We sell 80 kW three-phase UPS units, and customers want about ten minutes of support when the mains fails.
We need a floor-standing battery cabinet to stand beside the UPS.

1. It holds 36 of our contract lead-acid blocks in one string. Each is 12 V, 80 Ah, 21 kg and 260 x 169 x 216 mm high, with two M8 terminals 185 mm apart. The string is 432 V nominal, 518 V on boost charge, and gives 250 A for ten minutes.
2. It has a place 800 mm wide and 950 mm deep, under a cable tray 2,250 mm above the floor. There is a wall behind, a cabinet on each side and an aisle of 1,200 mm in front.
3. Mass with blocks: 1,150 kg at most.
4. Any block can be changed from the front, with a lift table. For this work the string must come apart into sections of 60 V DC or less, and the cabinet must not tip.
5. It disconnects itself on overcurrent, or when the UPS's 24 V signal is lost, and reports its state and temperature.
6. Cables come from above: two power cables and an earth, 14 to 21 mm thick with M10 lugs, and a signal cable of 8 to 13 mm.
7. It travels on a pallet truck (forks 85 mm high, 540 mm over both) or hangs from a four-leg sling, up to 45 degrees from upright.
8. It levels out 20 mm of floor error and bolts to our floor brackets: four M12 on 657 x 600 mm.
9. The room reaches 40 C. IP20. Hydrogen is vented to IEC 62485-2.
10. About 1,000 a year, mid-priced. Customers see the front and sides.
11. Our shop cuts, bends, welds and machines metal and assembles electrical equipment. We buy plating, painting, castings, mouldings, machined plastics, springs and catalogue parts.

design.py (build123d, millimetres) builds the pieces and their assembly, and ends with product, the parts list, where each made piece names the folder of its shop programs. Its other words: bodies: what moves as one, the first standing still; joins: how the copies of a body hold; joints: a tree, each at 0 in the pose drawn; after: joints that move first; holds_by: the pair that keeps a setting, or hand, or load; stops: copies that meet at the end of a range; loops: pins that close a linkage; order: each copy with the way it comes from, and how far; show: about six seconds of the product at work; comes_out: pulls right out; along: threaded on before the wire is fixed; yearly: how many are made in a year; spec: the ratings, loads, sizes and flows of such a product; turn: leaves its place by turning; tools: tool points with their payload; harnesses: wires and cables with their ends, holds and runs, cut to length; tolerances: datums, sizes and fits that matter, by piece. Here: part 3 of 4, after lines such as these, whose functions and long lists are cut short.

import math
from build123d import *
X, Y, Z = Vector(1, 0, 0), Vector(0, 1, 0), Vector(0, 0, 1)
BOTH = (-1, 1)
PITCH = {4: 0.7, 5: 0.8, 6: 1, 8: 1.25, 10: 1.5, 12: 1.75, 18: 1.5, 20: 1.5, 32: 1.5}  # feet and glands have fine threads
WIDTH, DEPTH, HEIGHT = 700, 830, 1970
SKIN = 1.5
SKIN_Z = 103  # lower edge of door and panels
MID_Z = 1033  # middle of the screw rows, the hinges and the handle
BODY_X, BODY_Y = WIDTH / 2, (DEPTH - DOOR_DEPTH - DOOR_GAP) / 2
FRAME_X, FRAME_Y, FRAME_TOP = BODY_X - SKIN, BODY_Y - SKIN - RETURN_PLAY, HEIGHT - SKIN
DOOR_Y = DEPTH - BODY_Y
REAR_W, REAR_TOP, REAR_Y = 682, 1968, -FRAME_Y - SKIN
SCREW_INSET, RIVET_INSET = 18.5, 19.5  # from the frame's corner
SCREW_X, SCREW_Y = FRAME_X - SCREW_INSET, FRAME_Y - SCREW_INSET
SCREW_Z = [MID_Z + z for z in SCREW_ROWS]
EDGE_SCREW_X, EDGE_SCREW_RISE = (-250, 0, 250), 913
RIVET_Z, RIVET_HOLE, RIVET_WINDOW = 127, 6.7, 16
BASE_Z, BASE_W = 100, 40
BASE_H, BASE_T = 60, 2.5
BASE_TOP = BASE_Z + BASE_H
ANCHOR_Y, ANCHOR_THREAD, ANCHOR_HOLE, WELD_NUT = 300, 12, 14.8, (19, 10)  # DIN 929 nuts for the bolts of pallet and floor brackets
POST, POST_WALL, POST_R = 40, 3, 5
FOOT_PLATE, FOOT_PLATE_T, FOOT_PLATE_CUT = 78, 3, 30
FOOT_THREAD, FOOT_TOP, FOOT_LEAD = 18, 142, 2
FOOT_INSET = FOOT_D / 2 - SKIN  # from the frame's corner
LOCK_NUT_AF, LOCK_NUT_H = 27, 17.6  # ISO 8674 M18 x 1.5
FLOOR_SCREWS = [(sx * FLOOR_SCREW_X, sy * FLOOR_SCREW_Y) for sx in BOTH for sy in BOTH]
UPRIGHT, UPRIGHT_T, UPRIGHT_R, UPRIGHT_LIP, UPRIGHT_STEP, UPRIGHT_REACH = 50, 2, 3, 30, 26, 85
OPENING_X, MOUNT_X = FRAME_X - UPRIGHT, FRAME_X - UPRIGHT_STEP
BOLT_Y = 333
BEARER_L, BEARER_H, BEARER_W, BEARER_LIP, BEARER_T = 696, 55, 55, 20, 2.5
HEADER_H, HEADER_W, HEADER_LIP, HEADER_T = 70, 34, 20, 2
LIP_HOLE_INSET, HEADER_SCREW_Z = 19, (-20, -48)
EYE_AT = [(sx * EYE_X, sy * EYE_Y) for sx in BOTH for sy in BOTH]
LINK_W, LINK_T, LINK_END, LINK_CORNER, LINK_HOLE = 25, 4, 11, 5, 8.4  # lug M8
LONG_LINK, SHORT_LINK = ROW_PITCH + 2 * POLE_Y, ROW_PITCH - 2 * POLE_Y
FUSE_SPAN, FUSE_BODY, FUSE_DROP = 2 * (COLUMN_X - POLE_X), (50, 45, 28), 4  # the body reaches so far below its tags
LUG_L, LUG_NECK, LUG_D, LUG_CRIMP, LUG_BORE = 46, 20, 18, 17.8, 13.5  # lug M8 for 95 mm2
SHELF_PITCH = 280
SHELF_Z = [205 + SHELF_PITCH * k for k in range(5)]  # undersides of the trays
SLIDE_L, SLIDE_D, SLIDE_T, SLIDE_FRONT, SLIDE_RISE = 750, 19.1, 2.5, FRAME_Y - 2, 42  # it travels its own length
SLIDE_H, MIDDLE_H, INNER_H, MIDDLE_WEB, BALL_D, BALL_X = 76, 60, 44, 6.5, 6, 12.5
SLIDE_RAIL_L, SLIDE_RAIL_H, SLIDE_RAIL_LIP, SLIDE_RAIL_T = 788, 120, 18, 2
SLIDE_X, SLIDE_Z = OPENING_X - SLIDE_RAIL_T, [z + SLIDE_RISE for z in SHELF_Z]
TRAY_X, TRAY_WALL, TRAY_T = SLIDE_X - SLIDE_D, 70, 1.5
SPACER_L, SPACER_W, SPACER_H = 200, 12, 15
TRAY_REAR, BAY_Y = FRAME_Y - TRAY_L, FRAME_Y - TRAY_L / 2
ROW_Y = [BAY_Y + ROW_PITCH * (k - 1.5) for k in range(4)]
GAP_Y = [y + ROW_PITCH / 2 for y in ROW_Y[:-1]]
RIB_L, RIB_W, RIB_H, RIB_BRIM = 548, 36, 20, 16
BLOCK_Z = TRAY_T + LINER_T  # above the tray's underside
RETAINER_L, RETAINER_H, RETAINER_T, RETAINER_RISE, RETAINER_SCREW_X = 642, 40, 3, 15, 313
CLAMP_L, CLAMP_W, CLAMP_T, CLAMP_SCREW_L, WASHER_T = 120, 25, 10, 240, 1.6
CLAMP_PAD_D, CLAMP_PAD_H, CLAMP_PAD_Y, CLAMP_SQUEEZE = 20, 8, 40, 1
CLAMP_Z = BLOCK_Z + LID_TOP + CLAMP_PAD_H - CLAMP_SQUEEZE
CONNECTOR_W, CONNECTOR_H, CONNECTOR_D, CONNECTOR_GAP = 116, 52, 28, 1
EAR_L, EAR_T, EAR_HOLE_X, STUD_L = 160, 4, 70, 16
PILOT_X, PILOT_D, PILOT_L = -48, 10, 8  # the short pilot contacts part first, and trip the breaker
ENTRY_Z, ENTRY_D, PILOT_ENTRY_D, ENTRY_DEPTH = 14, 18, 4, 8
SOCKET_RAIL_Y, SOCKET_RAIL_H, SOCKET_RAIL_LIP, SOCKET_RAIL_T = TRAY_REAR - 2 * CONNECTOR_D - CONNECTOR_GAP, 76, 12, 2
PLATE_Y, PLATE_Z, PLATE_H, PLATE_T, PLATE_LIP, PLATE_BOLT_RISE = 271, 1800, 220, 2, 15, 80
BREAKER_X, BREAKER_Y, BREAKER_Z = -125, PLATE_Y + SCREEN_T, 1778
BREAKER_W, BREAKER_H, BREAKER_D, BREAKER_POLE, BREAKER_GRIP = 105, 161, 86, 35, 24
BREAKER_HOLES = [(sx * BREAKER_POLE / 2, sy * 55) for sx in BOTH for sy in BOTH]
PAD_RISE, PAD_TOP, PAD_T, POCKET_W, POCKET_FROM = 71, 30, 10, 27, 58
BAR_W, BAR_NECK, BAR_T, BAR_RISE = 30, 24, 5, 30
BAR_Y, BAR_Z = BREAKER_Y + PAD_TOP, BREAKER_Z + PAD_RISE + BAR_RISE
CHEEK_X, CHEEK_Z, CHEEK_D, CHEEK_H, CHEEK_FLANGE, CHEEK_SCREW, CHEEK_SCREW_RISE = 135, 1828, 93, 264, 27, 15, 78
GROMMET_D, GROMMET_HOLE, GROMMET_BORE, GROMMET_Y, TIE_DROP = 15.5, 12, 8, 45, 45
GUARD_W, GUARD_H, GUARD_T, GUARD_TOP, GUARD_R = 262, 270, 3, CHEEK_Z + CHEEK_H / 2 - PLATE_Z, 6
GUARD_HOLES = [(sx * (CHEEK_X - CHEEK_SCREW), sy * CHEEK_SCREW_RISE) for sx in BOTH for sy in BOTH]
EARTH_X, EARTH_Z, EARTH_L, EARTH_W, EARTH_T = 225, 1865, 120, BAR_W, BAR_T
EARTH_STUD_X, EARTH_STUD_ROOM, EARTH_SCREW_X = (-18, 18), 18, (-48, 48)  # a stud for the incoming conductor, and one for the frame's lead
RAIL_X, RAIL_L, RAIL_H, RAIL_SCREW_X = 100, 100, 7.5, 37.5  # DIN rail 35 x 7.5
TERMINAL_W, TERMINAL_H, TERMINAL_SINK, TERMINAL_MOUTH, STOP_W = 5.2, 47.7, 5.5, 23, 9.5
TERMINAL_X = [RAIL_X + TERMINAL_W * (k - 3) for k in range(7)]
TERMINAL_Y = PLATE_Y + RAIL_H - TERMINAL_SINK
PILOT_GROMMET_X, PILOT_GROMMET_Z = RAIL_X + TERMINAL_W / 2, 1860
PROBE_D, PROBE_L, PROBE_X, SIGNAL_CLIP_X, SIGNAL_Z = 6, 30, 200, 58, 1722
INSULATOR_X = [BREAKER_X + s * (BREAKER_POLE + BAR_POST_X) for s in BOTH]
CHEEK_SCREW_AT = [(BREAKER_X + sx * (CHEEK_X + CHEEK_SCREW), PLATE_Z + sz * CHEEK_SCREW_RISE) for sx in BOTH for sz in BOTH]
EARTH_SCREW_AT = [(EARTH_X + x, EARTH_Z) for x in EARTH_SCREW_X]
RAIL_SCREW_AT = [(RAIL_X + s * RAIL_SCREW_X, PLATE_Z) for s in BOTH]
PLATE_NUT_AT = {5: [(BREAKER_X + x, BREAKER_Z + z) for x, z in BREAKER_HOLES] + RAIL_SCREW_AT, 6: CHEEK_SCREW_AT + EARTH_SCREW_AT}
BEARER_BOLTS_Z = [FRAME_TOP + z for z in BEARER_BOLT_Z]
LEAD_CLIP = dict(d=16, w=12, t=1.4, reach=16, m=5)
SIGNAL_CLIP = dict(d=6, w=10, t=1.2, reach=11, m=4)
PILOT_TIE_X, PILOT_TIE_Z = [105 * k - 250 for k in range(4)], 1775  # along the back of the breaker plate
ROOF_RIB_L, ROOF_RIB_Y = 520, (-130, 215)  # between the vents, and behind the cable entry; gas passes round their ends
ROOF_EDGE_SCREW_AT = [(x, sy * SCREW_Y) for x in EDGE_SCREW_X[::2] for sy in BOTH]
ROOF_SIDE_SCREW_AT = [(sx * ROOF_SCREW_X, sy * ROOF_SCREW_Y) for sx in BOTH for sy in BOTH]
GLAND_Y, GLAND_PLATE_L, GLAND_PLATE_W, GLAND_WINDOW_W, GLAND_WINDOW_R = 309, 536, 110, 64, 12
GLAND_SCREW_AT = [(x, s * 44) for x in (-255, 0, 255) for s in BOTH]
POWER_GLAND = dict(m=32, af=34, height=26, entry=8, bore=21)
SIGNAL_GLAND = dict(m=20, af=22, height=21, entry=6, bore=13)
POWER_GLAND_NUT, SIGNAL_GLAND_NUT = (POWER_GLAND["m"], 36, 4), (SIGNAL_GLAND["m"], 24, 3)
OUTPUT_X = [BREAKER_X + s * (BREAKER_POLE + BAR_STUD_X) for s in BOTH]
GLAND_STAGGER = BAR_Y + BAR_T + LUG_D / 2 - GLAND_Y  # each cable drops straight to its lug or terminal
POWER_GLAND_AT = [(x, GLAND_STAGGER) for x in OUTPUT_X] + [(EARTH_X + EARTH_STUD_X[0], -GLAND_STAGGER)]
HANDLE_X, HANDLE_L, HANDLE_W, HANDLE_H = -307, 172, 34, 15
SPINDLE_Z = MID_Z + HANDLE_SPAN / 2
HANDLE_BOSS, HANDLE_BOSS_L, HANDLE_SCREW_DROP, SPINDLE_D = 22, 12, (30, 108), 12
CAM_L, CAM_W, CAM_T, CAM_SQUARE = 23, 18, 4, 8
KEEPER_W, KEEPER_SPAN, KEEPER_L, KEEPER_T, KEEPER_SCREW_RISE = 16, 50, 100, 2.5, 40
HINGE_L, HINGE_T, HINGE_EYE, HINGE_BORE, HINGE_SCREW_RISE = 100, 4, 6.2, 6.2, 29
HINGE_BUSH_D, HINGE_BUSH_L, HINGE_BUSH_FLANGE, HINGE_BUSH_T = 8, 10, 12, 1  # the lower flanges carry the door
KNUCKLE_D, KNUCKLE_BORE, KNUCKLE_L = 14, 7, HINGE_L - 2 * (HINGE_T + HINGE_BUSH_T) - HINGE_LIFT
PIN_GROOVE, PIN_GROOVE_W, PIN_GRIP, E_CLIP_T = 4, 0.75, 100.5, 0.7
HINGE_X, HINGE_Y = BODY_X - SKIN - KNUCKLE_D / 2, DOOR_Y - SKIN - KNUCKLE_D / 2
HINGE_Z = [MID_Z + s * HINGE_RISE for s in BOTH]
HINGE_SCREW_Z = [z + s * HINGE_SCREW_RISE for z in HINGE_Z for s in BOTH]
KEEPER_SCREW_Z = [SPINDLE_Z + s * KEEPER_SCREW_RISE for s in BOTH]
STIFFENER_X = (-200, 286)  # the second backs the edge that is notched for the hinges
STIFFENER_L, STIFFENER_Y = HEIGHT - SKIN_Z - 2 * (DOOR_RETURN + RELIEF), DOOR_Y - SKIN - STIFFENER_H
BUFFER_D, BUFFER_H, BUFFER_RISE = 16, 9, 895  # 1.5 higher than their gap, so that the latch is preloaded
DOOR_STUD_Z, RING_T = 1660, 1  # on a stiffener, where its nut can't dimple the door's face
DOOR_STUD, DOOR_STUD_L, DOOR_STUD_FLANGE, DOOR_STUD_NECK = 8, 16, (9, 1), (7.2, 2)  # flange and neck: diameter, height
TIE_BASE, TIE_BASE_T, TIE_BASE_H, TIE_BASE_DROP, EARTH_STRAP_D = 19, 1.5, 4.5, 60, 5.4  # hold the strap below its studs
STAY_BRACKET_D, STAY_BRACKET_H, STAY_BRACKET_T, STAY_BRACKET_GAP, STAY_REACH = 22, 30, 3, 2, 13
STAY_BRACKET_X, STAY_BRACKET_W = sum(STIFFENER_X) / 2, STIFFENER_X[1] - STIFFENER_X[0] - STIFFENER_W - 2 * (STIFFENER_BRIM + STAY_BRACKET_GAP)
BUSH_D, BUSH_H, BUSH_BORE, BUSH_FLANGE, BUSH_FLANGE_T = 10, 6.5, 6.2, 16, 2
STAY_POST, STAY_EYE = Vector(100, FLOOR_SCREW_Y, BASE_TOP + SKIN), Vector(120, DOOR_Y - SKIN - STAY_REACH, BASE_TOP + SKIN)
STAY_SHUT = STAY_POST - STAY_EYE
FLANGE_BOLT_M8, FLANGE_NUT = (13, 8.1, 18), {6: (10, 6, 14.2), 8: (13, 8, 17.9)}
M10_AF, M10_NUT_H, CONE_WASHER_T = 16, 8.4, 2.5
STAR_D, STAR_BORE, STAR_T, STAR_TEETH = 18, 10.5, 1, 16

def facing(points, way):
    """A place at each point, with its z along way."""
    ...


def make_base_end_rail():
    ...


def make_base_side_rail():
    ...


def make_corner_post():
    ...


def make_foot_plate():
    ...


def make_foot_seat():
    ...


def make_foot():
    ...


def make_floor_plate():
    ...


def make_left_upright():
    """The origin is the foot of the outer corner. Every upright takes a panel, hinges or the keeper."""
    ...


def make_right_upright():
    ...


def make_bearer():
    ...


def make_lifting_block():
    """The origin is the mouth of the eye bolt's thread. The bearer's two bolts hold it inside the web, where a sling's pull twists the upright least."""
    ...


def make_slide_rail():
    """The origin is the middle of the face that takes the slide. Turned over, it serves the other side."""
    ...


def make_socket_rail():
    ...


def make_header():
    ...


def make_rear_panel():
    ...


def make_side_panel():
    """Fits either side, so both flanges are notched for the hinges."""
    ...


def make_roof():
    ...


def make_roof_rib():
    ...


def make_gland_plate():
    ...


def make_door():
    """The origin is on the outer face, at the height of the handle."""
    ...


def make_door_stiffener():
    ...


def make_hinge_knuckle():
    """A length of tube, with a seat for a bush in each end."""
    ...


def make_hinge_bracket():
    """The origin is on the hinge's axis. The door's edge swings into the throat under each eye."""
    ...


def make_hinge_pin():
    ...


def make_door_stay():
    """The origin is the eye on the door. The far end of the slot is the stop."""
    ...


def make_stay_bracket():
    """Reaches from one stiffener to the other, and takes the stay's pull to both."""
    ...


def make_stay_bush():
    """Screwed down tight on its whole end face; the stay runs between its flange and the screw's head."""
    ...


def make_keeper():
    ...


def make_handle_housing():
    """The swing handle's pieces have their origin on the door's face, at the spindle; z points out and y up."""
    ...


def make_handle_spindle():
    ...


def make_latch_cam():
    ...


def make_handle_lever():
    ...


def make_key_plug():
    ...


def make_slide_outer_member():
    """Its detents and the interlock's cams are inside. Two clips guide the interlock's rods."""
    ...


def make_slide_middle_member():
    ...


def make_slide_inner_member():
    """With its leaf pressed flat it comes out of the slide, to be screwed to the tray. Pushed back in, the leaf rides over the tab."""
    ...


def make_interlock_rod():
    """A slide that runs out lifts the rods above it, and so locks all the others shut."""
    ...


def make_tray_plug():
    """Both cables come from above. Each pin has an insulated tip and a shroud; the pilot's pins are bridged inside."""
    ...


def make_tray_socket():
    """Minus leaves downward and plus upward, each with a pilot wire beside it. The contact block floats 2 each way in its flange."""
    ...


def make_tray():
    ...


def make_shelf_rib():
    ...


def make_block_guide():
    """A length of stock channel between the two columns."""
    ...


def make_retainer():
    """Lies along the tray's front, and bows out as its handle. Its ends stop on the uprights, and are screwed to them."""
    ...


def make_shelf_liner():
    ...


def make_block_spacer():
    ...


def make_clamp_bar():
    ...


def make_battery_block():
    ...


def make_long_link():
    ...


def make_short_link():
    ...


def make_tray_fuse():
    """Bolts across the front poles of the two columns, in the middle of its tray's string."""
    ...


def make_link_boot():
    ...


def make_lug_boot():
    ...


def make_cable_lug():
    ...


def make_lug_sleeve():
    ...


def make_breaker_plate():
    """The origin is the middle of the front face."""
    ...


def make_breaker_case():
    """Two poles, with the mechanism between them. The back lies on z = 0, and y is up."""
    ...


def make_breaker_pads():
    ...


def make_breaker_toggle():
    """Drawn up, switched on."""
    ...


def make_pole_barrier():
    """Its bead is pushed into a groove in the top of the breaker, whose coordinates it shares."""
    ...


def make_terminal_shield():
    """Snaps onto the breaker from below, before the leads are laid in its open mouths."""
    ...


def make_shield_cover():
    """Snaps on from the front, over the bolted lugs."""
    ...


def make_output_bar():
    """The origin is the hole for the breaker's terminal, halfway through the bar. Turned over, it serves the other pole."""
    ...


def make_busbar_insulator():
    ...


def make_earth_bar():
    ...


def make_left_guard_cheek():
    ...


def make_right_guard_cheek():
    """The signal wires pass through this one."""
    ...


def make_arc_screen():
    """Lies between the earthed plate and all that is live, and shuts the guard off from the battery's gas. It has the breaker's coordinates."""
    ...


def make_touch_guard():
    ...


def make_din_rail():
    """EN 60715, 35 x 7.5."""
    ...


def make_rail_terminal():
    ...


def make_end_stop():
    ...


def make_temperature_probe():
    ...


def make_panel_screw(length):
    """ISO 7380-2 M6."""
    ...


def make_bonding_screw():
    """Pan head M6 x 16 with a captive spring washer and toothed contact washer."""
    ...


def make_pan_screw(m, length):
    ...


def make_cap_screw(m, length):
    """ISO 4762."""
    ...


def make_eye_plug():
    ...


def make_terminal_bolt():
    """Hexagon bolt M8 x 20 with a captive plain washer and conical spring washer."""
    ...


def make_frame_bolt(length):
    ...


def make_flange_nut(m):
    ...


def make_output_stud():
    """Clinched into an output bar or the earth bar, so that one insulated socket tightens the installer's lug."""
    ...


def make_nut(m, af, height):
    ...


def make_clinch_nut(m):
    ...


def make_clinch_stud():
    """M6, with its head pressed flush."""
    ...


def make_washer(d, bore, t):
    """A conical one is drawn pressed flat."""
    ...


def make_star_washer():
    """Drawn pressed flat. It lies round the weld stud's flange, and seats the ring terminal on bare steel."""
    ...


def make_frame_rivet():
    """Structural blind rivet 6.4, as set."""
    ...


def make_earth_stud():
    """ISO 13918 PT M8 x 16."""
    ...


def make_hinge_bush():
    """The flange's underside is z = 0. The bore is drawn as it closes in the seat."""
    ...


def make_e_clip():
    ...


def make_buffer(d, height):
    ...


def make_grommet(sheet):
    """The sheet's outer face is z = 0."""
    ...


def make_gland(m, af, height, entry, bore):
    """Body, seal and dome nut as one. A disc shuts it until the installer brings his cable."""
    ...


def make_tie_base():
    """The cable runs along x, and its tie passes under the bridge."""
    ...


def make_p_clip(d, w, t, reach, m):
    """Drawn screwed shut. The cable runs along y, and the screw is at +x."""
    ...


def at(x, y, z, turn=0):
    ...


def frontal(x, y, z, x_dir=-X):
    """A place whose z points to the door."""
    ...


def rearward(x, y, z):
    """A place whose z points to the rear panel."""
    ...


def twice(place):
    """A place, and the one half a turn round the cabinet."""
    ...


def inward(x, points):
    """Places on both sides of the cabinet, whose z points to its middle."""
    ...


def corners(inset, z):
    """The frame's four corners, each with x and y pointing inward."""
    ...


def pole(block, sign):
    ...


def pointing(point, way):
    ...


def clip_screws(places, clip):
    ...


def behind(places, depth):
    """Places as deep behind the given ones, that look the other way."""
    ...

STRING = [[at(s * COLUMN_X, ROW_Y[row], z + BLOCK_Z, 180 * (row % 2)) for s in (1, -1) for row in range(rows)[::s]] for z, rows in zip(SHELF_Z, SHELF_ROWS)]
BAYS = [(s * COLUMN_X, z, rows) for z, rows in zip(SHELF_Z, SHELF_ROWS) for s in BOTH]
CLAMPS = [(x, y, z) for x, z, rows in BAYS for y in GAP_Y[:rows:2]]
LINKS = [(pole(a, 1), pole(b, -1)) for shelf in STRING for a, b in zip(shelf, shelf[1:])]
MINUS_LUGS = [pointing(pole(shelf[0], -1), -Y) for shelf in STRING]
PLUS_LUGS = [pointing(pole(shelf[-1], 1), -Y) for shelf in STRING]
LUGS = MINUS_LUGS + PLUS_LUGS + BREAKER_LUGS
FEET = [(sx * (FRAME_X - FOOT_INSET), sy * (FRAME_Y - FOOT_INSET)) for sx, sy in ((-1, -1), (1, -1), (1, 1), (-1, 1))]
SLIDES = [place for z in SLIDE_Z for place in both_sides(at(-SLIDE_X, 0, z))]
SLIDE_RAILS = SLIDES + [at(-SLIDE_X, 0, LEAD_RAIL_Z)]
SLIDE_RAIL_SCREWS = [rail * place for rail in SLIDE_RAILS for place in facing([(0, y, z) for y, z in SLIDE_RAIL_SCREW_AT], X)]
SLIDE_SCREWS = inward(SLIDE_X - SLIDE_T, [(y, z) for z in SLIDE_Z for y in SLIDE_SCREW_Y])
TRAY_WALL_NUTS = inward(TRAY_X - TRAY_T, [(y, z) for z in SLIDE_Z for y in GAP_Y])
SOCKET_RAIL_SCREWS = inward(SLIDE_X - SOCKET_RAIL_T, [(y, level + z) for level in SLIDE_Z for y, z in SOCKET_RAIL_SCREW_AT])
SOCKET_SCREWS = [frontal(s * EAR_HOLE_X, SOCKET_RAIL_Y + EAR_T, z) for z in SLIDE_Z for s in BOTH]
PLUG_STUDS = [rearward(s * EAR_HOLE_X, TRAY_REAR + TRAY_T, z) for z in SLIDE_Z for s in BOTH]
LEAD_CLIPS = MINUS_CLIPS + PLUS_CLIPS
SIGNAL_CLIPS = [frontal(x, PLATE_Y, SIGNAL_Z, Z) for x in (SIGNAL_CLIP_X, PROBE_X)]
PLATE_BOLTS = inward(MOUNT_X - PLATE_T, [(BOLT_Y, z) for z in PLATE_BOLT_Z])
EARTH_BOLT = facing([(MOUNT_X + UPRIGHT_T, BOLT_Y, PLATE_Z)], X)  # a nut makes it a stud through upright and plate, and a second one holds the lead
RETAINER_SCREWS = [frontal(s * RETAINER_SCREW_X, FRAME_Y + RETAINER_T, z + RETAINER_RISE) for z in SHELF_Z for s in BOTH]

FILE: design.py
REAR_SCREWS = facing([(s * SCREW_X, REAR_Y, z) for s in BOTH for z in SCREW_Z], -Y)
REAR_LOW_SCREWS, REAR_TOP_SCREWS = (facing([(x, REAR_Y, MID_Z + s * EDGE_SCREW_RISE) for x in EDGE_SCREW_X], -Y) for s in BOTH)
SIDE_SCREWS = [place for s in BOTH for place in facing([(s * BODY_X, sy * SCREW_Y, z) for sy in BOTH for z in SCREW_Z], s * X)]
HEADER_SCREWS = inward(OPENING_X - HEADER_T, [(s * (FRAME_Y - LIP_HOLE_INSET), FRAME_TOP + z) for s in BOTH for z in HEADER_SCREW_Z])
HINGE_SCREWS = [frontal(SCREW_X, FRAME_Y + HINGE_T, z) for z in HINGE_SCREW_Z]
KNUCKLES = [at(HINGE_X, HINGE_Y, z - HINGE_L / 2 + HINGE_T + HINGE_BUSH_T) for z in HINGE_Z]
KEEPER_SCREWS = [frontal(-SCREW_X, FRAME_Y + KEEPER_T, z) for z in KEEPER_SCREW_Z]
ROOF_EDGE_SCREWS, ROOF_SIDE_SCREWS = ([at(x, y, HEIGHT) for x, y in points] for points in (ROOF_EDGE_SCREW_AT, ROOF_SIDE_SCREW_AT))
FRAME_STUD = facing([(OPENING_X + UPRIGHT_T, FRAME_Y - LIP_HOLE_INSET, DOOR_STUD_Z)], -X)
GUARD = frontal(BREAKER_X, PLATE_Y + CHEEK_D, PLATE_Z)
GUARD_SCREWS = [GUARD * Pos(x, y, GUARD_T) for x, y in GUARD_HOLES]
GLAND_SCREWS = [at(x, GLAND_Y + y, HEIGHT + SKIN) for x, y in GLAND_SCREW_AT]
HANDLE = frontal(HANDLE_X, DOOR_Y, SPINDLE_Z)
BREAKER = frontal(BREAKER_X, BREAKER_Y, BREAKER_Z)
DOOR_EARTH = rearward(STIFFENER_X[1], STIFFENER_Y, DOOR_STUD_Z)
EARTH_FACE = PLATE_Y + EARTH_T
EARTH_WASHERS = [frontal(EARTH_X + x, EARTH_FACE + ring, EARTH_Z) for x, ring in zip(EARTH_STUD_X, (0, RING_T))]
POWER_GLANDS = [at(x, GLAND_Y + y, HEIGHT + SKIN) for x, y in POWER_GLAND_AT]
SIGNAL_GLANDS = [at(RAIL_X, GLAND_Y - GLAND_STAGGER, HEIGHT + SKIN)]

PLACES = {
    "Foot plate": corners(FOOT_INSET, BASE_Z),
    "Foot seat": corners(FOOT_INSET, BASE_Z),
    "Corner post": corners(UPRIGHT_T + POST / 2, BASE_Z),
    "Base end rail": twice(at(0, -FRAME_Y, BASE_Z)),
    "Base side rail": twice(at(-FRAME_X, 0, BASE_Z)),
    "Base nut": behind(REAR_LOW_SCREWS + [at(x, y, BASE_TOP + SKIN) for x, y in FLOOR_SCREWS] + [Pos(STAY_POST)], SKIN + BASE_T),
    "Anchor nut": [at(sx * (FRAME_X - BASE_W / 2), sy * ANCHOR_Y, BASE_Z + BASE_T) for sx in BOTH for sy in BOTH],
    "Foot": [at(x, y, 0) for x, y in FEET],
    "Lock nut": [at(x, y, BASE_Z - FOOT_PLATE_T - LOCK_NUT_H) for x, y in FEET],
    "Floor plate": [at(0, 0, BASE_TOP)],
    "Floor screw": [at(x, y, BASE_TOP + SKIN) for x, y in FLOOR_SCREWS],
    "Left upright": twice(at(-FRAME_X, -FRAME_Y, BASE_Z)),
    "Right upright": twice(at(FRAME_X, -FRAME_Y, BASE_Z)),
    "Upright nut": [nut for screws, t in ((REAR_SCREWS + SIDE_SCREWS, SKIN), (HEADER_SCREWS, HEADER_T), (HINGE_SCREWS, HINGE_T), (KEEPER_SCREWS, KEEPER_T),
                                          (SLIDE_RAIL_SCREWS, SLIDE_RAIL_T), (RETAINER_SCREWS, RETAINER_T)) for nut in behind(screws, t + UPRIGHT_T)],
    "Frame earth stud": FRAME_STUD,
    "Frame earth nut": [place * Pos(0, 0, UPRIGHT_T + RING_T) for place in FRAME_STUD],
    "Frame earth bolt": EARTH_BOLT,
    "Earth lead nut": behind(EARTH_BOLT, UPRIGHT_T + PLATE_T + FLANGE_NUT[8][1] + RING_T),
    "Frame rivet": [corner * place for corner in corners(0, RIVET_Z)
                    for place in facing([(RIVET_INSET, 0, 0)], -Y) + facing([(0, RIVET_INSET, 0)], -X)],
    "Bearer": twice(at(-MOUNT_X, 0, FRAME_TOP)),
    "Bearer nut": behind(ROOF_SIDE_SCREWS, SKIN + BEARER_T),
    "Lifting block": [at(x, y, FRAME_TOP, 180 * (y < 0)) for x, y in EYE_AT],
    "Frame bolt": PLATE_BOLTS + behind(inward(MOUNT_X, [(s * BOLT_Y, z) for s in BOTH for z in BEARER_BOLTS_Z]), UPRIGHT_T),
    "Frame nut": behind(PLATE_BOLTS + EARTH_BOLT, PLATE_T + UPRIGHT_T),
    "Header": twice(at(0, FRAME_Y, FRAME_TOP)),
    "Header screw": HEADER_SCREWS,
    "Header nut": behind(REAR_TOP_SCREWS + ROOF_EDGE_SCREWS, SKIN + HEADER_T),
    "Slide rail": SLIDE_RAILS,
    "Slide rail screw": SLIDE_RAIL_SCREWS,
    "Slide rail nut": behind(SLIDE_SCREWS, SLIDE_T + SLIDE_RAIL_T) + behind(SOCKET_RAIL_SCREWS, SOCKET_RAIL_T + SLIDE_RAIL_T),
    "Slide outer member": SLIDES,
    "Slide middle member": SLIDES,
    "Slide inner member": SLIDES,
    "Slide screw": SLIDE_SCREWS,
    "Interlock rod": SLIDES[:-2:2],
    "Socket rail": [at(0, SOCKET_RAIL_Y, z) for z in SLIDE_Z],
    "Socket rail screw": SOCKET_RAIL_SCREWS,
    "Tray socket": [frontal(0, SOCKET_RAIL_Y, z) for z in SLIDE_Z],
    "Socket screw": SOCKET_SCREWS,
    "Socket nut": behind(SOCKET_SCREWS, EAR_T + SOCKET_RAIL_T),
    "Tray": [at(0, 0, z) for z in SHELF_Z],
    "Tray screw": behind(TRAY_WALL_NUTS, TRAY_T + SLIDE_T),
    "Tray nut": TRAY_WALL_NUTS + facing([(x, y, z) for x, z, _ in BAYS for y in GAP_Y], -Z),
    "Tray plug": [rearward(0, TRAY_REAR, z) for z in SLIDE_Z],
    "Plug stud": PLUG_STUDS,
    "Plug nut": [place * Pos(0, 0, TRAY_T + EAR_T) for place in PLUG_STUDS],
    "Shelf rib": [at(0, y, z - RIB_H) for z in SHELF_Z for y in ROW_Y],
    "Block guide": [at(0, BAY_Y, z + TRAY_T, 90) for z in SHELF_Z],
    "Retainer": [at(0, FRAME_Y, z + RETAINER_RISE) for z in SHELF_Z],
    "Retainer screw": RETAINER_SCREWS,
    "Shelf liner": [at(x, BAY_Y, z + TRAY_T) for x, z, _ in BAYS],
    "Block spacer": [at(x, y, z + BLOCK_Z) for x, z, rows in BAYS for y in GAP_Y[:rows]],
    "Spacer screw": [at(x, BAY_Y, z + BLOCK_Z + SPACER_H) for x, z, _ in BAYS],
    "Battery block": [block for shelf in STRING for block in shelf],
    "Clamp bar": [at(x, y, z + CLAMP_Z, 90) for x, y, z in CLAMPS],
    "Clamp pad": [at(x, y + s * CLAMP_PAD_Y, z + CLAMP_Z) for x, y, z in CLAMPS for s in BOTH],
    "Clamp washer": [at(x, y, z + CLAMP_Z + CLAMP_T) for x, y, z in CLAMPS],
    "Clamp screw": [at(x, y, z + CLAMP_Z + CLAMP_T + WASHER_T) for x, y, z in CLAMPS],
    **{name: [pointing((a + b) / 2, b - a) for a, b in LINKS if math.isclose((b - a).length, span)]
       for name, span in (("Long link", LONG_LINK), ("Short link", SHORT_LINK), ("Tray fuse", FUSE_SPAN))},
    "Cable lug": LUGS,
    "Lug sleeve": LUGS,
    "Terminal bolt": [Pos(pole(block, s) + Z * LINK_T) for shelf in STRING for block in shelf for s in BOTH],
    "Plus link boot": [pointing(a, b - a) for a, b in LINKS],
    "Minus link boot": [pointing(b, a - b) for a, b in LINKS],
    "Plus lug boot": PLUS_LUGS,
    "Minus lug boot": MINUS_LUGS,
    "Lead clip": LEAD_CLIPS,
    "Lead clip screw": clip_screws(LEAD_CLIPS, LEAD_CLIP),
    "Lead clip nut": behind(clip_screws(LEAD_CLIPS, LEAD_CLIP), 2 * LEAD_CLIP["t"] + SLIDE_RAIL_T),
    "Breaker plate": [at(0, PLATE_Y, PLATE_Z)],
    "M4 plate nut": behind(clip_screws(SIGNAL_CLIPS, SIGNAL_CLIP), 2 * SIGNAL_CLIP["t"] + PLATE_T),
    **{f"M{m} plate nut": [rearward(x, PLATE_Y - PLATE_T, z) for x, z in points] for m, points in PLATE_NUT_AT.items()},
    "Plate grommet": [frontal(PILOT_GROMMET_X, PLATE_Y, PILOT_GROMMET_Z)],
    "Arc screen": [frontal(BREAKER_X, PLATE_Y, BREAKER_Z)],
    "Breaker case": [BREAKER],
    "Breaker pads": [BREAKER],
    "Breaker toggle": [BREAKER],
    "Breaker screw": [BREAKER * Pos(x, y, BREAKER_GRIP) for x, y in BREAKER_HOLES],
    "Breaker terminal bolt": [BREAKER * Pos(s * BREAKER_POLE, y, PAD_TOP + t) for y, t in ((PAD_RISE, BAR_T), (-PAD_RISE, LINK_T)) for s in BOTH],
    "Terminal shield": [BREAKER],
    "Shield cover": [BREAKER],
    "Pole barrier": [BREAKER],
    "Busbar insulator": [frontal(x, BREAKER_Y, BAR_Z) for x in INSULATOR_X],
    "Insulator screw": facing([(x, PLATE_Y - PLATE_T, BAR_Z) for x in INSULATOR_X], -Y),
    "Output bar": [Plane((BREAKER_X + s * BREAKER_POLE, BAR_Y + BAR_T / 2, BREAKER_Z + PAD_RISE), x_dir=s * X, z_dir=-s * Y).location for s in BOTH],
    "Output bar screw": [frontal(x, BAR_Y + BAR_T, BAR_Z) for x in INSULATOR_X],
    "Output stud": facing([(x, BAR_Y, BAR_Z) for x in OUTPUT_X], -Y),
    "Conical washer": [frontal(x, BAR_Y + BAR_T, BAR_Z) for x in OUTPUT_X] + EARTH_WASHERS,
    "Output nut": [frontal(x, BAR_Y + BAR_T + CONE_WASHER_T, BAR_Z) for x in OUTPUT_X],
    "Earth bar": [at(EARTH_X, PLATE_Y, EARTH_Z)],
    "Earth bar screw": [frontal(x, EARTH_FACE, z) for x, z in EARTH_SCREW_AT],
    "Earth bar stud": [rearward(EARTH_X + x, PLATE_Y, EARTH_Z) for x in EARTH_STUD_X],
    "Earth bar nut": [place * Pos(0, 0, CONE_WASHER_T) for place in EARTH_WASHERS],
    "DIN rail": [frontal(RAIL_X, PLATE_Y, PLATE_Z)],
    "Rail screw": [frontal(x, PLATE_Y + 1, z) for x, z in RAIL_SCREW_AT],
    "Rail terminal": [frontal(x, TERMINAL_Y, PLATE_Z) for x in TERMINAL_X],
    "End stop": [frontal(RAIL_X + s * (len(TERMINAL_X) * TERMINAL_W + STOP_W) / 2, TERMINAL_Y, PLATE_Z) for s in BOTH],
    "Signal clip": SIGNAL_CLIPS,
    "Signal clip screw": clip_screws(SIGNAL_CLIPS, SIGNAL_CLIP),
    "Temperature probe": facing([(PROBE_X, PLATE_Y + SIGNAL_CLIP["t"] + PROBE_D / 2, SIGNAL_Z)], X),
    "Left guard cheek": [at(BREAKER_X - CHEEK_X, PLATE_Y, CHEEK_Z)],
    "Right guard cheek": [at(BREAKER_X + CHEEK_X, PLATE_Y, CHEEK_Z)],
    "Cheek screw": [frontal(x, PLATE_Y + SKIN, z) for x, z in CHEEK_SCREW_AT],
    "Cheek grommet": facing([(BREAKER_X + CHEEK_X + SKIN, PLATE_Y + GROMMET_Y, CHEEK_Z)], X),
    "Touch guard": [GUARD],
    "Guard screw": GUARD_SCREWS,
    "Guard nut": behind(GUARD_SCREWS, GUARD_T + SKIN),
    "Roof": [at(0, 0, FRAME_TOP)],
    "Roof rib": [at(0, y, FRAME_TOP - RIB_H) for y in ROOF_RIB_Y],
    "Roof screw": ROOF_EDGE_SCREWS + ROOF_SIDE_SCREWS,
    "Eye plug": [at(x, y, HEIGHT) for x, y in EYE_AT],
    "Gland plate": [at(0, GLAND_Y, HEIGHT)],
    "Gland plate screw": GLAND_SCREWS,
    "Gland plate nut": behind(GLAND_SCREWS, 2 * SKIN),
    "Power gland": POWER_GLANDS,
    "Power gland nut": behind(POWER_GLANDS, SKIN),
    "Signal gland": SIGNAL_GLANDS,
    "Signal gland nut": behind(SIGNAL_GLANDS, SKIN),
    "Rear panel": [at(0, -FRAME_Y, MID_Z)],
    "Rear panel screw": REAR_SCREWS + REAR_LOW_SCREWS,
    "Rear bonding screw": REAR_TOP_SCREWS,
    "Side panel": twice(at(-BODY_X, 0, MID_Z)),
    "Side panel screw": SIDE_SCREWS,
    "Hinge bracket": [at(HINGE_X, HINGE_Y, z) for z in HINGE_Z],
    "Hinge screw": HINGE_SCREWS,
    "Hinge pin": [at(HINGE_X, HINGE_Y, z + (HINGE_L - PIN_GRIP) / 2) for z in HINGE_Z],
    "Hinge pin clip": [at(HINGE_X, HINGE_Y, z + HINGE_L / 2 - drop) for z in HINGE_Z for drop in (0, PIN_GRIP + E_CLIP_T)],
    "Keeper": [at(-SCREW_X, FRAME_Y, SPINDLE_Z)],
    "Keeper screw": KEEPER_SCREWS,
    "Door": [at(0, DOOR_Y, MID_Z)],
    "Door stiffener": [at(x, STIFFENER_Y, (SKIN_Z + HEIGHT) / 2) for x in STIFFENER_X],
    "Hinge knuckle": KNUCKLES,
    "Hinge bush": behind(KNUCKLES, 0) + [place * Pos(0, 0, KNUCKLE_L) for place in KNUCKLES],
    "Stay bracket": [at(STAY_BRACKET_X, DOOR_Y - SKIN, STAY_EYE.Z)],
    "Stay nut": behind([Pos(STAY_EYE)], STAY_BRACKET_T),
    "Stay bush": [Pos(point) for point in (STAY_POST, STAY_EYE)],
    "Stay screw": [Pos(point + Z * BUSH_H) for point in (STAY_POST, STAY_EYE)],
    "Door stay": [pointing(STAY_EYE + Z * BUSH_FLANGE_T, STAY_SHUT)],
    "Door buffer": [frontal(STIFFENER_X[0], STIFFENER_Y, MID_Z + s * BUFFER_RISE) for s in BOTH],
    "Door earth stud": [DOOR_EARTH],
    "Star washer": [DOOR_EARTH],
    "Door earth nut": [DOOR_EARTH * Pos(0, 0, STAR_T + RING_T)],
    "Tie base": [Plane((x, y, DOOR_STUD_Z - TIE_BASE_DROP), x_dir=-Z, z_dir=way).location
                 for x, y, way in ((OPENING_X, FRAME_Y - LIP_HOLE_INSET, -X), (STIFFENER_X[1], STIFFENER_Y, -Y))]
    + [rearward(x, PLATE_Y - PLATE_T, PILOT_TIE_Z) for x in PILOT_TIE_X],
    "Handle housing": [HANDLE],
    "Handle spindle": [HANDLE],
    "Handle lever": [HANDLE],
    "Key plug": [HANDLE],
    "Latch cam": [HANDLE * Pos(0, 0, -HANDLE_BOSS_L)],
    "Cam screw": facing([(HANDLE_X, DOOR_Y - HANDLE_BOSS_L - CAM_T, SPINDLE_Z)], -Y),
    "Handle screw": facing([(HANDLE_X, DOOR_Y - SKIN, SPINDLE_Z - drop) for drop in HANDLE_SCREW_DROP], -Y),
}

def placed(name, piece):
    return [place * piece for place in PLACES[name]]


if __name__ == "__main__":
    panel_screw, bonding_screw = make_panel_screw(12), make_bonding_screw()
    assembly = Compound(children=[
        *placed("Foot plate", make_foot_plate()),  # Foot plate
        *placed("Foot seat", make_foot_seat()),  # Foot seat
        *placed("Corner post", make_corner_post()),  # Corner post
        *placed("Base end rail", make_base_end_rail()),  # Base end rail
        *placed("Base side rail", make_base_side_rail()),  # Base side rail
        *placed("Base nut", make_clinch_nut(6)),  # Base nut
        *placed("Anchor nut", make_nut(ANCHOR_THREAD, *WELD_NUT)),  # Anchor nut
        *placed("Foot", make_foot()),  # Foot
        *placed("Lock nut", make_nut(FOOT_THREAD, LOCK_NUT_AF, LOCK_NUT_H)),  # Lock nut
        *placed("Floor plate", make_floor_plate()),  # Floor plate
        *placed("Floor screw", panel_screw),  # Floor screw
        *placed("Left upright", make_left_upright()),  # Left upright
        *placed("Right upright", make_right_upright()),  # Right upright
        *placed("Upright nut", make_clinch_nut(6)),  # Upright nut
        *placed("Frame earth stud", make_clinch_stud()),  # Frame earth stud
        *placed("Frame earth nut", make_flange_nut(6)),  # Frame earth nut
        *placed("Frame earth bolt", make_frame_bolt(25)),  # Frame earth bolt
        *placed("Earth lead nut", make_flange_nut(8)),  # Earth lead nut
        *placed("Frame rivet", make_frame_rivet()),  # Frame rivet
        *placed("Bearer", make_bearer()),  # Bearer
        *placed("Bearer nut", make_clinch_nut(6)),  # Bearer nut
        *placed("Lifting block", make_lifting_block()),  # Lifting block
        *placed("Frame bolt", make_frame_bolt(16)),  # Frame bolt
        *placed("Frame nut", make_flange_nut(8)),  # Frame nut
        *placed("Header", make_header()),  # Header
        *placed("Header screw", panel_screw),  # Header screw
        *placed("Header nut", make_clinch_nut(6)),  # Header nut
        *placed("Slide rail", make_slide_rail()),  # Slide rail
        *placed("Slide rail screw", panel_screw),  # Slide rail screw
        *placed("Slide rail nut", make_clinch_nut(6)),  # Slide rail nut
        *placed("Slide outer member", make_slide_outer_member()),  # Slide outer member
        *placed("Slide middle member", make_slide_middle_member()),  # Slide middle member
        *placed("Slide inner member", make_slide_inner_member()),  # Slide inner member
        *placed("Slide screw", panel_screw),  # Slide screw
        *placed("Interlock rod", make_interlock_rod()),  # Interlock rod
        *placed("Socket rail", make_socket_rail()),  # Socket rail
        *placed("Socket rail screw", panel_screw),  # Socket rail screw
        *placed("Tray socket", make_tray_socket()),  # Tray socket
        *placed("Socket screw", panel_screw),  # Socket screw
        *placed("Socket nut", make_clinch_nut(6)),  # Socket nut
        *placed("Tray", make_tray()),  # Tray
        *placed("Tray screw", panel_screw),  # Tray screw
        *placed("Tray nut", make_clinch_nut(6)),  # Tray nut
        *placed("Tray plug", make_tray_plug()),  # Tray plug
        *placed("Plug stud", make_clinch_stud()),  # Plug stud
        *placed("Plug nut", make_flange_nut(6)),  # Plug nut
        *placed("Shelf rib", make_shelf_rib()),  # Shelf rib
        *placed("Block guide", make_block_guide()),  # Block guide
        *placed("Retainer", make_retainer()),  # Retainer
        *placed("Retainer screw", panel_screw),  # Retainer screw
        *placed("Shelf liner", make_shelf_liner()),  # Shelf liner
        *placed("Block spacer", make_block_spacer()),  # Block spacer
        *placed("Spacer screw", make_cap_screw(6, 25)),  # Spacer screw
        *placed("Battery block", make_battery_block()),  # Battery block
        *placed("Clamp bar", make_clamp_bar()),  # Clamp bar
        *placed("Clamp pad", make_buffer(CLAMP_PAD_D, CLAMP_PAD_H)),  # Clamp pad
        *placed("Clamp washer", make_washer(12, 6.4, WASHER_T)),  # Clamp washer
        *placed("Clamp screw", make_cap_screw(6, CLAMP_SCREW_L)),  # Clamp screw
        *placed("Long link", make_long_link()),  # Long link
        *placed("Short link", make_short_link()),  # Short link
        *placed("Tray fuse", make_tray_fuse()),  # Tray fuse
        *placed("Cable lug", make_cable_lug()),  # Cable lug
        *placed("Lug sleeve", make_lug_sleeve()),  # Lug sleeve
        *placed("Terminal bolt", make_terminal_bolt()),  # Terminal bolt
        *placed("Plus link boot", make_link_boot()),  # Plus link boot
        *placed("Minus link boot", make_link_boot()),  # Minus link boot
        *placed("Plus lug boot", make_lug_boot()),  # Plus lug boot
        *placed("Minus lug boot", make_lug_boot()),  # Minus lug boot
        *placed("Lead clip", make_p_clip(**LEAD_CLIP)),  # Lead clip
        *placed("Lead clip screw", make_pan_screw(5, 8)),  # Lead clip screw
        *placed("Lead clip nut", make_clinch_nut(5)),  # Lead clip nut
        *placed("Breaker plate", make_breaker_plate()),  # Breaker plate
        *placed("M4 plate nut", make_clinch_nut(4)),  # M4 plate nut
        *placed("M5 plate nut", make_clinch_nut(5)),  # M5 plate nut
        *placed("M6 plate nut", make_clinch_nut(6)),  # M6 plate nut
        *placed("Plate grommet", make_grommet(PLATE_T)),  # Plate grommet
        *placed("Arc screen", make_arc_screen()),  # Arc screen
        *placed("Breaker case", make_breaker_case()),  # Breaker case
        *placed("Breaker pads", make_breaker_pads()),  # Breaker pads
        *placed("Breaker toggle", make_breaker_toggle()),  # Breaker toggle
        *placed("Breaker screw", make_cap_screw(5, 35)),  # Breaker screw
        *placed("Breaker terminal bolt", make_terminal_bolt()),  # Breaker terminal bolt
        *placed("Terminal shield", make_terminal_shield()),  # Terminal shield
        *placed("Shield cover", make_shield_cover()),  # Shield cover
        *placed("Pole barrier", make_pole_barrier()),  # Pole barrier
        *placed("Busbar insulator", make_busbar_insulator()),  # Busbar insulator
        *placed("Insulator screw", panel_screw),  # Insulator screw
        *placed("Output bar", make_output_bar()),  # Output bar
        *placed("Output bar screw", bonding_screw),  # Output bar screw
        *placed("Output stud", make_output_stud()),  # Output stud
        *placed("Conical washer", make_washer(23, 10.5, CONE_WASHER_T)),  # Conical washer
        *placed("Output nut", make_nut(10, M10_AF, M10_NUT_H)),  # Output nut
        *placed("Earth bar", make_earth_bar()),  # Earth bar
        *placed("Earth bar screw", bonding_screw),  # Earth bar screw
        *placed("Earth bar stud", make_output_stud()),  # Earth bar stud
        *placed("Earth bar nut", make_nut(10, M10_AF, M10_NUT_H)),  # Earth bar nut
        *placed("DIN rail", make_din_rail()),  # DIN rail
        *placed("Rail screw", make_pan_screw(5, 8)),  # Rail screw
        *placed("Rail terminal", make_rail_terminal()),  # Rail terminal
        *placed("End stop", make_end_stop()),  # End stop
        *placed("Signal clip", make_p_clip(**SIGNAL_CLIP)),  # Signal clip
        *placed("Signal clip screw", make_pan_screw(4, 8)),  # Signal clip screw
        *placed("Temperature probe", make_temperature_probe()),  # Temperature probe
        *placed("Left guard cheek", make_left_guard_cheek()),  # Left guard cheek
        *placed("Right guard cheek", make_right_guard_cheek()),  # Right guard cheek
        *placed("Cheek screw", panel_screw),  # Cheek screw
        *placed("Cheek grommet", make_grommet(SKIN)),  # Cheek grommet
        *placed("Touch guard", make_touch_guard()),  # Touch guard
        *placed("Guard screw", panel_screw),  # Guard screw
        *placed("Guard nut", make_clinch_nut(6)),  # Guard nut
        *placed("Roof", make_roof()),  # Roof
        *placed("Roof rib", make_roof_rib()),  # Roof rib
        *placed("Roof screw", bonding_screw),  # Roof screw
        *placed("Eye plug", make_eye_plug()),  # Eye plug
        *placed("Gland plate", make_gland_plate()),  # Gland plate
        *placed("Gland plate screw", panel_screw),  # Gland plate screw
        *placed("Gland plate nut", make_clinch_nut(6)),  # Gland plate nut
        *placed("Power gland", make_gland(**POWER_GLAND)),  # Power gland
        *placed("Power gland nut", make_nut(*POWER_GLAND_NUT)),  # Power gland nut
        *placed("Signal gland", make_gland(**SIGNAL_GLAND)),  # Signal gland
        *placed("Signal gland nut", make_nut(*SIGNAL_GLAND_NUT)),  # Signal gland nut
        *placed("Rear panel", make_rear_panel()),  # Rear panel
        *placed("Rear panel screw", panel_screw),  # Rear panel screw
        *placed("Rear bonding screw", bonding_screw),  # Rear bonding screw
        *placed("Side panel", make_side_panel()),  # Side panel
        *placed("Side panel screw", panel_screw),  # Side panel screw
        *placed("Hinge bracket", make_hinge_bracket()),  # Hinge bracket
        *placed("Hinge screw", panel_screw),  # Hinge screw
        *placed("Hinge pin", make_hinge_pin()),  # Hinge pin
        *placed("Hinge pin clip", make_e_clip()),  # Hinge pin clip
        *placed("Keeper", make_keeper()),  # Keeper
        *placed("Keeper screw", panel_screw),  # Keeper screw
        *placed("Door", make_door()),  # Door
        *placed("Door stiffener", make_door_stiffener()),  # Door stiffener
        *placed("Hinge knuckle", make_hinge_knuckle()),  # Hinge knuckle
        *placed("Hinge bush", make_hinge_bush()),  # Hinge bush
        *placed("Stay bracket", make_stay_bracket()),  # Stay bracket
        *placed("Stay nut", make_clinch_nut(6)),  # Stay nut
        *placed("Stay bush", make_stay_bush()),  # Stay bush
        *placed("Stay screw", make_panel_screw(16)),  # Stay screw
        *placed("Door stay", make_door_stay()),  # Door stay
        *placed("Door buffer", make_buffer(BUFFER_D, BUFFER_H)),  # Door buffer
        *placed("Door earth stud", make_earth_stud()),  # Door earth stud
        *placed("Star washer", make_star_washer()),  # Star washer
        *placed("Door earth nut", make_flange_nut(DOOR_STUD)),  # Door earth nut
        *placed("Tie base", make_tie_base()),  # Tie base
        *placed("Handle housing", make_handle_housing()),  # Handle housing
        *placed("Handle spindle", make_handle_spindle()),  # Handle spindle
        *placed("Handle lever", make_handle_lever()),  # Handle lever
        *placed("Key plug", make_key_plug()),  # Key plug
        *placed("Latch cam", make_latch_cam()),  # Latch cam
        *placed("Cam screw", panel_screw),  # Cam screw
        *placed("Handle screw", make_pan_screw(5, 8)),  # Handle screw
    ])

# ---------------------------------------------------------------- product


def copies(name, where=lambda p: True):
    """The names of a piece's copies, or of those whose origin passes a test."""
    return [f"{name}-{k}" for k, place in enumerate(PLACES[name], 1) if where(place.position)]


def place_of(copy):
    name, _, number = copy.rpartition("-")
    return PLACES[name][int(number) - 1]


def nearest(copy, others):
    return min(others, key=lambda other: (place_of(other).position - place_of(copy).position).length)


def joined(name, other, how):
    """Joins each copy of a piece to the nearest copy of another."""
    return [[copy, nearest(copy, copies(other)), how] for copy in copies(name)]


UPRIGHTS = copies("Left upright") + copies("Right upright")
FLUSH_STUDS = ("Plug stud", "Frame earth stud")
CLINCHED = {copy: nearest(copy, sheets) for names, sheets in (  # each self-clinching nut or stud, and what it is pressed into
    (["Base nut"], copies("Base end rail")),  # plated with the welded base
    (["Upright nut", "Frame earth stud"], UPRIGHTS),
    (["Bearer nut"], copies("Bearer")),
    (["Header nut"], copies("Header")),
    (["Slide rail nut"], copies("Slide rail")),
    (["Socket nut", "Lead clip nut"], copies("Socket rail") + copies("Slide rail")[-1:]),
    (["Tray nut", "Plug stud"], copies("Tray")),
    (["M4 plate nut", "M5 plate nut", "M6 plate nut"], copies("Breaker plate")),
    (["Output stud"], copies("Output bar")),
    (["Earth bar stud"], copies("Earth bar")),
    (["Guard nut"], copies("Left guard cheek") + copies("Right guard cheek")),
    (["Gland plate nut"], copies("Roof")),
    (["Stay nut"], copies("Stay bracket")),
) for name in names for copy in copies(name)}
BOOTS = ("Plus link boot", "Minus link boot", "Plus lug boot", "Minus lug boot")
ON_TRAY = ("Tray", "Tray screw", "Tray nut", "Slide inner member", "Tray plug", "Plug stud", "Plug nut", "Shelf rib", "Block guide", "Retainer", "Shelf liner",
           "Block spacer", "Spacer screw", "Battery block", "Clamp bar", "Clamp pad", "Clamp washer", "Clamp screw",
           "Long link", "Short link", "Tray fuse", "Cable lug", "Lug sleeve", "Terminal bolt", *BOOTS)
TRAYS = range(1, len(SHELF_Z) + 1)


def on_shelf(number, *names, where=lambda p: True):
    """The copies of some pieces at one tray's level."""
    low = SHELF_Z[number - 1] - RIB_H
    return [copy for name in names for copy in copies(name, lambda p: low <= round(p.Z, 1) < low + SHELF_PITCH and where(p))]


def threads(taps, male=False, pitch=PITCH):
    return [{"male": male, "d": m, "pitch": pitch[m], "from": list(mouth), "to": list(Vector(mouth) + way * length)}
            for mouths, way, m, length in taps for mouth in mouths]


def male(m, length, pitch=PITCH):
    return threads([([(0, 0, 0)], -Z, m, length)], male=True, pitch=pitch)


def female(m, length):
    return threads([([(0, 0, 0)], Z, m, length)])


def made(folder, material, finish, taps=()):
    return {"folder": folder, "material": material, "finish": finish} | ({"threads": threads(taps)} if taps else {})


def bought(name, material, finish, grams, **more):
    return {"bought": name, "material": material, "finish": finish, "grams": grams, **more}


def put(names, way, travel=40):
    return {"put": names, "from": list(way), "travel": travel}


def along_axis(copy, travel):
    return put([copy], place_of(copy).z_axis.direction, travel)


def clinching(sheet):
    """The steps that press nuts and studs into a sheet, one side at a time."""
    sides = {}
    for copy in CLINCHED:
        if CLINCHED[copy] == sheet:
            way = place_of(copy).z_axis.direction * (-1 if copy.startswith(FLUSH_STUDS) else 1)
            sides.setdefault(tuple(round(v) for v in way), []).append(copy)
    return [{"put": [sheet]}, *[put(row, way, 30) for way, row in sides.items()]]


def clinched(sheet, way, travel):
    """A sheet goes in from the press, with its nuts and studs."""
    return [{"group": f"clinched {sheet}", "steps": clinching(sheet)}, put([f"@clinched {sheet}"], way, travel)]


def sleeved(lug, way, travel):
    # lug and sleeve are crimped and shrunk onto their cable on the bench, and go in with it
    return [{"group": f"sleeved {lug}", "steps": [{"put": [lug]}, put([lug.replace("Cable lug", "Lug sleeve")], place_of(lug).x_axis.direction)]},
            put([f"@sleeved {lug}"], way, travel)]


def from_sides(name, way, where=lambda p: True, travel=40):
    """A step for each side of the cabinet: way is 1 from outside and -1 from inside."""
    return [put(copies(name, lambda p: s * p.X > 0 and where(p)), s * way * X, travel) for s in BOTH]


def tray_steps(number):
    """A tray is loaded and linked on the bench, and goes in from a lift table. Until its fuse is in, it has no more than 48 V."""
    def there(*names, **more):
        return on_shelf(number, *names, **more)

    fuse = place_of(f"Tray fuse-{number}").position

    def at_fuse(p):
        return (p - fuse).length < FUSE_SPAN / 2 + LINK_T

    def elsewhere(p):
        return not at_fuse(p)

    bars = [{"group": bar, "steps": [{"put": [bar]}, put([pad for pad in there("Clamp pad") if nearest(pad, there("Clamp bar")) == bar], -Z)]} for bar in there("Clamp bar")]
    return [{"group": f"tray {number}", "steps": [
        *clinching(f"Tray-{number}"),
        put(there("Block guide"), Z, 80),
        put(there("Shelf rib"), -Z),
        put(there("Retainer"), Y),
        *[put(there(name, where=lambda p: s * p.X > 0), s * X) for s in BOTH for name in ("Slide inner member", "Tray screw")],
        put(there("Tray plug"), -Y),
        put(there("Plug nut"), -Y, 60),
        *[put(there(name), Z, 80) for name in ("Shelf liner", "Block spacer", "Spacer screw", "Battery block")],
        *[step for bar in bars for step in (bar, put([f"@{bar['group']}"], Z))],
        put(there("Clamp washer"), Z),
        put(there("Clamp screw"), Z, CLAMP_SCREW_L + 10),
        put(there("Long link", "Short link"), Z),
        *[step for lug in there("Cable lug") for step in sleeved(lug, Z, 40)],
        put(there("Terminal bolt", where=elsewhere), Z),
        put(there(*BOOTS, where=elsewhere), Z),
        put(there("Tray fuse"), Z),
        put(there("Terminal bolt", where=at_fuse), Z),
        put(there(*BOOTS, where=at_fuse), Z),
    ]}, put([f"@tray {number}"], Y, DEPTH), put(there("Retainer screw"), Y)]


def lug_end(number, on):
    """A cable's end in the barrel of a crimped lug."""
    place = PLACES["Cable lug"][number - 1]
    return {"on": on, "drawn": f"Cable lug-{number}", "by": "ring M8", "mm2": 95,
            "at": list((place * Pos(LUG_L, 0, LUG_D / 2)).position), "out": list(place.x_axis.direction)}


def entry_end(connector, x, way, depth, **kind):
    """A wire's end in a plug or socket, from above (way 1) or below (way -1)."""
    mouth = (place_of(connector) * Pos(0, 0, ENTRY_Z)).position + Vector(x, 0, way * (CONNECTOR_H / 2 - depth))
    return {"on": connector, "at": list(mouth), "out": [0, 0, way], **kind}


def contact_end(connector, x, way):
    return entry_end(connector, x, way, ENTRY_DEPTH, by="screw", mm2=95, amps=CONNECTOR_AMPS)


def pilot_end(number, way):
    return entry_end(f"Tray socket-{number}", PILOT_X, way, 0, by="ferrule")


def terminal_end(first, last, way=-1):
    """Ferrules in the lower or upper mouths of a row of rail terminals."""
    mouth = [(TERMINAL_X[first - 1] + TERMINAL_X[last - 1]) / 2, TERMINAL_Y + TERMINAL_MOUTH, PLATE_Z + way * TERMINAL_H / 2]
    return {"on": f"Rail terminal-{first}", "by": "ferrule", "at": mouth, "out": [0, 0, way], "row": [1, 0, 0], "pitch": TERMINAL_W}


def earth_end(on, fastener, m):
    """A ring terminal that hangs under a washer, nut or bolt."""
    place = place_of(fastener)
    return {"on": on, "by": f"ring M{m}", "at": list((place * Pos(0, 0, -RING_T)).position), "out": [0, 0, -1], "row": list(place.z_axis.direction)}


def clip_hold(copy, clip):
    place = place_of(copy)
    return {"by": copy, "at": list((place * Pos(0, 0, clip["d"] / 2 + clip["t"])).position), "along": list(place.y_axis.direction)}


def tie_hold(copy, d):
    place = place_of(copy)
    return {"tie": copy, "at": list((place * Pos(0, 0, TIE_BASE_H + d / 2)).position), "along": list(place.x_axis.direction)}


def lead_holds(first, count):
    """Each clip is screwed shut once its lead lies in it."""
    return {f"c{k + 1}": clip_hold(f"Lead clip-{first + k}", LEAD_CLIP) | {"after": f"Lead clip screw-{first + k}"} for k in range(count)}


def power_lead(name, after, colour, ends, via, holds=()):
    """A cable of the string, with a tough sleeve as its second insulation."""
    first, last = ends
    return {"name": name, "after": after, "ends": ends, "holds": dict(holds), "runs": [{"via": via, "cover": f"{colour} sleeve", "dressed": True}],
            "wires": [[name, f"{first}.1", f"{last}.1", f"{POWER_CABLE} {colour}", AMPS]]}


def tray_joints(k):
    """Two screws free a tray. The middle members of its slides run out halfway, and the tray as far again."""
    left, right = ({"type": "slide", "at": [s * (SLIDE_X - BALL_X), 0, SLIDE_Z[k - 1]], "axis": [0, 1, 0], "range": [0, SLIDE_L / 2]} for s in BOTH)
    free = DOOR_OPEN | screws_at(k, UNSCREWED)
    return [
        *[{"name": name, "type": "screw", "on": "cabinet", "moves": name, "at": list(place_of(copy).position), "axis": [0, 1, 0], "pitch": PITCH[6],
           "range": [0, UNSCREWED], "after": DOOR_OPEN, "comes_out": True} for name, copy in zip(screws_at(k, 0), on_shelf(k, "Retainer screw"))],
        {"name": f"left slide {k}", "on": "cabinet", "moves": f"left slide {k}", **left, "after": free},
        {"name": f"right slide {k}", "on": "cabinet", "moves": f"right slide {k}", **right, "after": free | {f"left slide {k}": SLIDE_L / 2}},
        {"name": f"tray {k}", "on": f"left slide {k}", "moves": f"tray {k}", **left, "after": free | slides_at(k, SLIDE_L / 2)},
    ]


def screws_at(k, turn):
    return {f"{side} screw {k}": turn for side in SIDES}


def slides_at(k, travel):
    return {f"{side} slide {k}": travel for side in SIDES}


GALVANISED, PLATED, WHITE, GREEN = ("galvanised steel DX51D", "zinc steel"), ("mild steel S235", "zinc steel"), "#f1f1ef paint", "#23904f plastic"
PANEL_SCREW = bought("flanged button head screw ISO 7380-2 M6x12", "steel, class 10.9", "zinc steel", 4.6, threads=male(6, 12))
